**Hand-over after customer visit: vacuum adapter, 1 inch male NPT to KF25 flange**

The customer builds and services roughing lines for laboratory pumps, cold traps and ovens. Their equipment has female 1 inch NPT ports, while their hoses, valves and gauges have KF25 quick flanges. They want a straight adapter that stays in the port, so that everything else clamps on by hand. Expect 2,000 a year.

**It must fit**
- Ports to ASME B1.20.1, 1-11.5 NPT. Hand-tight is 10.16 mm in a basic port, and up to one turn deeper in the largest allowed. Fitters use PTFE tape and want two wrench turns after hand-tight in any good port.
- KF25 to ISO 2861: 40 mm flange, 3 mm edge, 15° back, recess 26.2 mm by 2.5 mm deep. Their centering rings have a 26 mm lip, a 3.9 mm web and a 5 mm O-ring. Their clamps are 16 mm wide with a 32 mm bore.
- Wrenches in the fitters' boxes: 1 5/16, 1 7/16 and 1 1/2 inch open-end, and an adjustable. Some ports allow only a 70° swing. Allow for 90 N m.

**It must do**
- Hold 1e-3 Torr, and take 1.5 bar absolute inside when a line is vented.
- Leave at least 20 mm clear for gas all the way through.
- Be no longer than 45 mm, as space in front of the ports is short.
- Work from -20 to 150 °C with condensed water and solvent vapour inside. It is cleaned with alcohol or ultrasonically, and sometimes autoclaved bare at 121 °C. No bleach or hydrochloric acid is used.

**Cost** matters in the ordinary way: a mid-priced catalogue fitting, neither the cheapest nor a high-vacuum special.

**Our means:** machining, sheet metal and welding in house; outside suppliers for castings, forgings, moulded rubber and plastics, heat treatment and surface finishing.

The designer's answer:

**What is already decided, and what is not**

Both ends are fixed by standards. My work is what lies between them: how the wrench gets hold, how much metal stays around the gas passage, and how to fit it all into 45 mm.

The largest load is the wrench, not the gas. Venting at 1.5 bar absolute puts 0.5 bar across the joint. Even over the whole 40 mm flange that is 0.05 N/mm² × 1,257 mm² = 63 N, which the clamp takes easily, so the flange needs nothing beyond the standard form. Under vacuum the atmosphere pushes the joint together. Against that, 90 N m on a taper thread wedges the body inward hard, and this sets the wall.

**One piece or two**

I could weld a KF25 stub to a threaded hexagon nipple. Both are easy to buy. But the weld is one more place to leak, it can pull the sealing face out of flat, and a poor root leaves a crevice that traps vapour. One solid body has none of this, and the only seals left are the taped thread and the O-ring.

For the metal I compare aluminium, brass and stainless steel. Aluminium's sealing face scratches easily in a fitting handled this often, and steam attacks it. Brass contains zinc, which I don't want in a heated vacuum line. Stainless 304 stands the water, alcohol and autoclave. 316 would earn its price against chlorides, but the customer keeps bleach and hydrochloric acid away. So it is 304.

**How much bore the thread can afford**

The brief wants 20 mm clear. A generous choice would be the 26.6 mm bore of ordinary 1 inch pipe. The thread root at the tip is 30.83 − 1.77 = 29.06 mm across, so that bore leaves only 1.2 mm of wall there. A 22.5 mm bore leaves 3.3 mm.

I check both at 90 N m, taking friction on the tape as 0.08 and a mean thread radius of 15.5 mm. The 30° flanks double the radial force into flank force, so the radial wedging is 90,000 / (2 × 0.08 × 15.5) = 36 kN. Two wrench turns in a basic port bring the engagement to 14.6 mm, or 12.8 mm without the tip bevel, which gives about 29 MPa around the thread. For a thick ring the hoop compression at the bore is 2p·R²/(R² − r²). That is about 140 MPa with the 22.5 mm bore and about 305 MPa with the pipe bore. Cold-drawn 304 yields at roughly 310 MPa and annealed bar at 205 MPa or so. The pipe bore would be at its limit; 22.5 mm has a factor of two in cold-drawn bar. A thread at its large limit in the smallest allowed port sits two turns shallower, with only 8.4 mm engaged beyond the bevel. There the stress is about 215 MPa, a factor of 1.4. Annealed bar would yield, so I ask for cold-drawn. Twisting adds little: even if the whole torque reached the tip section, it would give 29 MPa in shear.

**Enough thread for the deepest port**

In the largest allowed port, hand-tight comes one turn late, at 12.4 mm. Two wrench turns of 2.21 mm then bring the port's face to 16.8 mm. A thread at the small limit of its gauge goes one turn deeper still, to 10.16 + 4 × 2.21 = 19.0 mm. With 18 mm of full-depth thread it would get only about one and a half wrench turns there. I therefore carry the root at full depth for 19.5 mm, then let it climb out of the metal within one further turn, at a little under 45°. That needs no relief groove. The crests follow the taper until they reach the pipe's 33.4 mm, 12.8 mm from the tip, and stay at that diameter from there on.

A 1.8 mm bevel at 45° takes the tip just below the root, so the thread starts cleanly in the port. The wedging is the stop. The hexagon begins 21.5 mm from the tip, so the port's face stays at least 2.5 mm short of it.

**Where the wrench holds**

Flats on the flange rim would save the most length. But they would cut into the round cone that the clamp bears on, and put 90 N m on a 3 mm edge beside the sealing face. The wrench needs its own place, between clamp and thread. With a 70° swing, two flats or a square would be stuck; a hexagon needs 60°.

Three wrench sizes are on offer. At 1 5/16 inch (33.3 mm) the flats would lie level with the 33.4 mm collar, and a cutter running out past them would mark it. At 1 1/2 inch, with the corners turned to the flange's 40 mm, each flat is only 12.2 mm wide, and 90 N m puts 7.4 kN on each of two corners. At 1 7/16 inch I make the flats 36.4 mm apart. They are 16.6 mm wide and the corner load drops to 5.4 kN. Full corners would measure 42.0 mm, more than the 41.3 mm (1 5/8 inch) bar that the flange needs, so they are turned to 40 mm. The general tolerance of ±0.3 mm would let the flats grow to 36.7 mm, past the wrench's 36.5 mm, so they get their own: h12, which is +0/−0.25 mm.

The hexagon is 11.5 mm long, with a 45° bevel at each end from 33.4 mm up to 40 mm. The flats run out into these bevels, so the cutter has free space at both ends. The price is contact length: 8.5 mm along the middle of a flat, but only 4.9 mm at a corner.

**Room for the clamp**

Half the clamp is 8 mm, and half the ring's web takes up 1.95 mm of it, so the clamp reaches 6.05 mm behind the sealing face. I start the hexagon at 8.5 mm, which leaves 2.4 mm. Starting it at 7 mm would still clear the clamp, but the neck's floor would shrink to 2.7 mm, too narrow for a 3 mm grooving blade. As drawn it is 4.2 mm.

The neck is 30 mm across. It passes the clamp's 32 mm bore with 1 mm all round, and there is no need to cut deeper. The thinnest wall around the gas at this end lies between the recess corner and the foot of the back cone, about 2.9 mm with a 0.4 mm radius in both corners.

The length adds up to 8.5 + 11.5 + 2 + 19.5 = 41.5 mm.

**Making 2,000 a year**

Forging dies don't pay at this number. A casting risks porosity, and nearly every face would still need machining. Hexagon bar looks tempting, but a 40 mm flange can't be turned from 1 7/16 inch hexagon. So it is round bar.

The lathe first makes the thread end, the bore and the neck, and parts off. The flats are milled with the body held by the flange blank. Tumbling takes off the burrs. Only then does the body go back on the lathe, with the hexagon in soft jaws, for the recess, sealing face, rim and back cone in one chucking. They come out true to each other, and no later cut or tumbling can mark the face. I ask for Ra 0.8 µm with circular tool marks only, since a scratch across the O-ring's track is a leak. The rim and the mouths of the recess and bore are broken by 0.2 mm. Washing and passivating finish the body without changing its size.

Nothing is bought in or assembled. The installer tapes the thread, screws the body in, tightens it by wrench, sets the centering ring in the recess, brings up the other flange and closes the clamp.

**Check against the brief**

- Length up to 45 mm: met, 41.5 mm.
- Clear passage of 20 mm: met, 22.5 mm at the narrowest.
- Two wrench turns in any good port: met. Even the smallest allowed thread in the deepest port ends at 19.0 mm, within the 19.5 mm of full-depth thread.
- 90 N m: met in the wall by the estimate above, with about 215 MPa in the tightest pairing against 310 MPa. The short corners may bruise with repeated use; to be tested.
- Wrenches and swing: 60° is met. The flats suit the 1 7/16 inch wrench, being at most 36.4 mm apart against its 36.5 mm. A 36 mm metric spanner does not fit.
- KF25 ring and clamp: met, with 0.2 mm of play at the lip and 2.4 mm between clamp and hexagon.
- 1e-3 Torr: to be tested with helium on samples. I expect the taped thread to be the limit, not the flange.
- 1.5 bar absolute: met for strength, with 63 N at most on the clamp; the thread's seal is to be tested.
- -20 to 150 °C and cleaning: met for the body. 304 stands the vapour of the usual solvents too. The customer's O-ring must suit the temperature; FKM does. It must also suit the solvents, and FKM swells in ketones such as acetone, so the customer has to tell us which are used.
- Mid-range price: not costed. Bar, machining and finishing must be priced against catalogue fittings before release.

design.py (build123d, millimetres) builds the pieces and their assembly, and ends with product, the parts list, where each made piece names the folder of its shop programs. Its other words: bodies: what moves as one, the first standing still; order: each copy with the way it comes from, and how far; yearly: how many are made in a year; spec: the ratings, loads, sizes and flows of such a product; tolerances: datums, sizes and fits that matter, by piece.

FILE: design.py
from math import atan, ceil, cos, degrees, radians, tan

from build123d import *


LENGTH = 41.5
BORE_D = 22.5
EDGE_BREAK = 0.2  # on both edges of the rim and at each mouth
CORNER_R = 0.4  # in the neck and the recess

# KF25 flange, ISO 2861; the sealing face is z = 0
FLANGE_D = 40
RIM_T = 3
BACK_ANGLE = 15
RECESS_D = 26.2
RECESS_DEPTH = 2.5
NECK_D = 30  # wider than the standard's 28 tube; it passes a clamp's 32 bore
NECK_Z = RIM_T + (FLANGE_D - NECK_D) / 2 * tan(radians(BACK_ANGLE))

# 1-11.5 NPT male thread, ASME B1.20.1
PIPE_D = 33.4
PITCH = 25.4 / 11.5
TAPER = 1 / 16  # on the diameter
TIP_PITCH_D = 30.83
THREAD_ANGLE = 60
THREAD_H = 0.8 * PITCH
ROOT_FLAT = 0.038 * PITCH
THREAD_L = 19.5  # at the root; two wrench turns take the smallest thread to 19.0 in the deepest port
RUN_OUT = PITCH  # one more turn, in which the groove vanishes in the collar
RUN_OUT_RISE = 2  # under 45 degrees, and clear of the hexagon's bevel
TIP_BEVEL = 1.8
TIP_CREST_D = TIP_PITCH_D + THREAD_H
TIP_ROOT_D = TIP_PITCH_D - THREAD_H
TAPER_L = (PIPE_D - TIP_CREST_D) / TAPER  # the crests reach the pipe's diameter here
HAND_TIGHT = 10.16  # in a port of basic size
WRENCH_TURNS = 2  # the usual make-up

# Hexagon for a 1 7/16 inch wrench, ASME B18.2.2; its corners are turned to the flange's diameter
HEX_AF = 36.4
HEX_Z = 8.5
HEX_L = 11.5  # ends where the thread has run out
HEX_TOP = HEX_Z + HEX_L
HEX_BEVEL = (FLANGE_D - PIPE_D) / 2  # 45 degrees at both ends


def root_r(from_tip):
    """Radius of the thread's root: along the taper, then rising through the run-out."""
    past = max(from_tip - THREAD_L, 0)
    return (TIP_ROOT_D + (from_tip - past) * TAPER) / 2 + RUN_OUT_RISE * past / RUN_OUT


def make_adapter():
    with BuildPart() as adapter:
        # Turned outside: flange, neck, hexagon blank, collar, taper and tip bevel
        with BuildSketch(Plane.XZ) as section:
            Polygon(
                (0, 0),
                (FLANGE_D / 2, 0),
                (FLANGE_D / 2, RIM_T),
                (NECK_D / 2, NECK_Z),
                (NECK_D / 2, HEX_Z),
                (PIPE_D / 2, HEX_Z),
                (FLANGE_D / 2, HEX_Z + HEX_BEVEL),
                (FLANGE_D / 2, HEX_TOP - HEX_BEVEL),
                (PIPE_D / 2, HEX_TOP),
                (PIPE_D / 2, LENGTH - TAPER_L),
                ((TIP_CREST_D + TIP_BEVEL * TAPER) / 2, LENGTH - TIP_BEVEL),
                (TIP_CREST_D / 2 - TIP_BEVEL, LENGTH),
                (0, LENGTH),
                align=None,
            )
            fillet(section.vertices().filter_by_position(Axis.X, NECK_D / 2, NECK_D / 2), CORNER_R)
        revolve(axis=Axis.Z)

        # Wrench flats
        with BuildSketch(Plane.XY.offset(HEX_Z)):
            Circle(FLANGE_D)
            RegularPolygon(HEX_AF / 2, 6, major_radius=False, mode=Mode.SUBTRACT)
        extrude(amount=HEX_L, mode=Mode.SUBTRACT)

        # Gas passage, and the recess for the centering ring
        with Locations(Plane.XY.reverse()):
            CounterBoreHole(BORE_D / 2, RECESS_D / 2, RECESS_DEPTH)

        # Round the recess's corner; break both edges of the rim and the three mouths
        levels = [rings.sort_by(SortBy.RADIUS) for rings in adapter.edges().filter_by(GeomType.CIRCLE).group_by(Axis.Z)]
        face, floor, rim, tip = levels[0], levels[1], levels[2], levels[-1]
        fillet(floor[-1], CORNER_R)
        chamfer([*face, *rim, floor[0], tip[0]], EDGE_BREAK)

        # Right-hand taper thread, from its run-out in the collar out past the tip; each turn laps the next
        depth = THREAD_H + 0.05
        mouth = ROOT_FLAT + 2 * depth * tan(radians(THREAD_ANGLE / 2))
        for turn in range(ceil((THREAD_L + RUN_OUT) / PITCH) + 1):
            from_tip = THREAD_L + RUN_OUT - turn * PITCH
            r, z = root_r(from_tip), LENGTH - from_tip
            cone = atan((root_r(from_tip - PITCH) - r) / PITCH)
            with BuildLine() as path:
                Helix(PITCH / cos(cone), 1.001 * PITCH, r, center=(0, 0, z), cone_angle=degrees(cone))
            with BuildSketch(Plane.XZ), Locations((r, z)):
                Polygon((0, -ROOT_FLAT / 2), (depth, -mouth / 2), (depth, mouth / 2), (0, ROOT_FLAT / 2), align=None)
            sweep(path=path.line, is_frenet=True, mode=Mode.SUBTRACT)
    return adapter.part


if __name__ == "__main__":
    assembly = Compound(children=[
        Location((0, 0, 0)) * make_adapter(),  # Adapter-1
    ])

ON_FLAT = [0, -HEX_AF / 2, HEX_Z + HEX_L / 2]
ON_THREAD = [PIPE_D / 2, 0, LENGTH - THREAD_L + 2.5 * PITCH]  # on a crest
ON_FACE = [(FLANGE_D + RECESS_D) / 4, 0, 0]
ON_RIM = [FLANGE_D / 2, 0, RIM_T / 2]
IN_RECESS = [RECESS_D / 2, 0, RECESS_DEPTH / 2]
SNUG = round(360 * HAND_TIGHT / PITCH)  # degrees from the first touch
TIGHT = SNUG + 360 * WRENCH_TURNS

product = {
    "name": "1 inch male NPT to KF25 vacuum flange adapter",
    "yearly": 2000,
    "pieces": {
        "Adapter": {"folder": "adapter", "material": "stainless steel 304", "finish": "stainless",
                    # The thread tapers 1 in 16 and has this diameter only at its large end
                    "threads": [{"male": True, "d": PIPE_D, "pitch": PITCH,
                                 "from": [0, 0, LENGTH], "to": [0, 0, LENGTH - THREAD_L]}]},
    },
    "bodies": {"adapter": ["Adapter-1"]},
    "order": [{"put": ["Adapter-1"]}],
    "tolerances": {
        "Adapter": {"general": "ISO 2768-mK", "datums": [ON_FACE, IN_RECESS],
                    "features": [{"at": ON_FACE, "place": 0.1, "ra": 0.8},
                                 {"at": IN_RECESS, "size": "H11"},
                                 {"at": ON_RIM, "size": "h11", "position": 0.1},
                                 {"at": ON_FLAT, "size": "h12"}]},  # across the flats, to stay below the wrench's 36.5
    },
    "spec": {
        "size": [FLANGE_D, FLANGE_D, LENGTH],
        "grams": 161,
        "mates": [["Adapter-1", "KF 25"], ["Adapter-1", "1 NPT"]],
        "wetted": ["Adapter-1"],
        "meets": ["water", "ethanol", "autoclave"],
        "range_c": [-20, 150],  # set by the user's FKM O-ring, as is the pressure
        "bar": 1.5,
        "loads": [{"in": "Adapter-1", "bar": 1.5}],
        # Its work is vacuum, with gas passing either way; 1.5 bar inside is the most that it meets
        "flows": [{"of": "air", "bar": 1.5, "in": [0, 0, LENGTH - 1], "out": [0, 0, 1], "bore": 22}],
        "acts": [
            {"act": "lift", "mate": "bench", "from": 0, "to": 50, "grip": "Adapter-1", "at": ON_FLAT,
             "by": ["weight"], "curve": [[0, 1.6], [50, 1.6]], "source": "worked"},
            {"act": "wind tape on the thread", "mate": "PTFE tape", "from": 0, "to": 900,
             "hold": "Adapter-1", "at": ON_THREAD, "by": ["tape stretching into the thread"],
             "curve": [[0, 10], [360, 50], [900, 50]], "source": "guessed"},
            {"act": "screw in hand-tight", "mate": "1 NPT port", "from": 0, "to": SNUG,
             "grip": "Adapter-1", "at": ON_FLAT, "by": ["PTFE tape"],
             "curve": [[0, 100], [SNUG - 360, 400], [SNUG, 1500]], "source": "turns from ASME B1.20.1, torque guessed"},
            {"act": "tighten with a wrench", "mate": "1 NPT port", "from": SNUG, "to": TIGHT,
             "grip": "Adapter-1", "at": ON_FLAT, "by": ["PTFE tape", "taper wedging in the port"],
             "curve": [[SNUG, 1500], [SNUG + 360, 35000], [TIGHT, 90000]], "source": "guessed"},
            {"act": "set the centering ring", "mate": "KF 25 centering ring", "from": 2, "to": 0,
             "hold": "Adapter-1", "at": IN_RECESS, "by": ["weight of the ring"],
             "curve": [[2, 0.1], [0, 0.1]], "source": "worked"},
            {"act": "close the clamp by its wing nut", "mate": "KF 25 clamp", "from": 0, "to": 1080,
             "hold": "Adapter-1", "at": ON_RIM, "by": ["O-ring squeezed through the back cones"],
             "curve": [[0, 20], [360, 150], [900, 700], [1080, 1500]], "source": "usual values"},
            {"act": "open the clamp after venting", "mate": "KF 25 clamp", "from": 1080, "to": 0,
             "hold": "Adapter-1", "at": ON_RIM, "by": ["friction of the wing nut"],
             "curve": [[1080, 900], [900, 350], [360, 70], [0, 20]], "source": "guessed"},
            {"act": "take the centering ring off", "mate": "KF 25 centering ring", "from": 0, "to": 3,
             "hold": "Adapter-1", "at": IN_RECESS, "by": ["O-ring clinging to the face"],
             "curve": [[0, 1], [0.5, 0.1], [3, 0.1]], "source": "guessed"},
            {"act": "unscrew with a wrench", "mate": "1 NPT port", "from": TIGHT, "to": 0,
             "grip": "Adapter-1", "at": ON_FLAT, "by": ["PTFE tape", "taper wedging in the port"],
             "curve": [[TIGHT, 70000], [SNUG + 360, 20000], [SNUG, 800], [0, 50]], "source": "guessed"},
        ],
    },
}
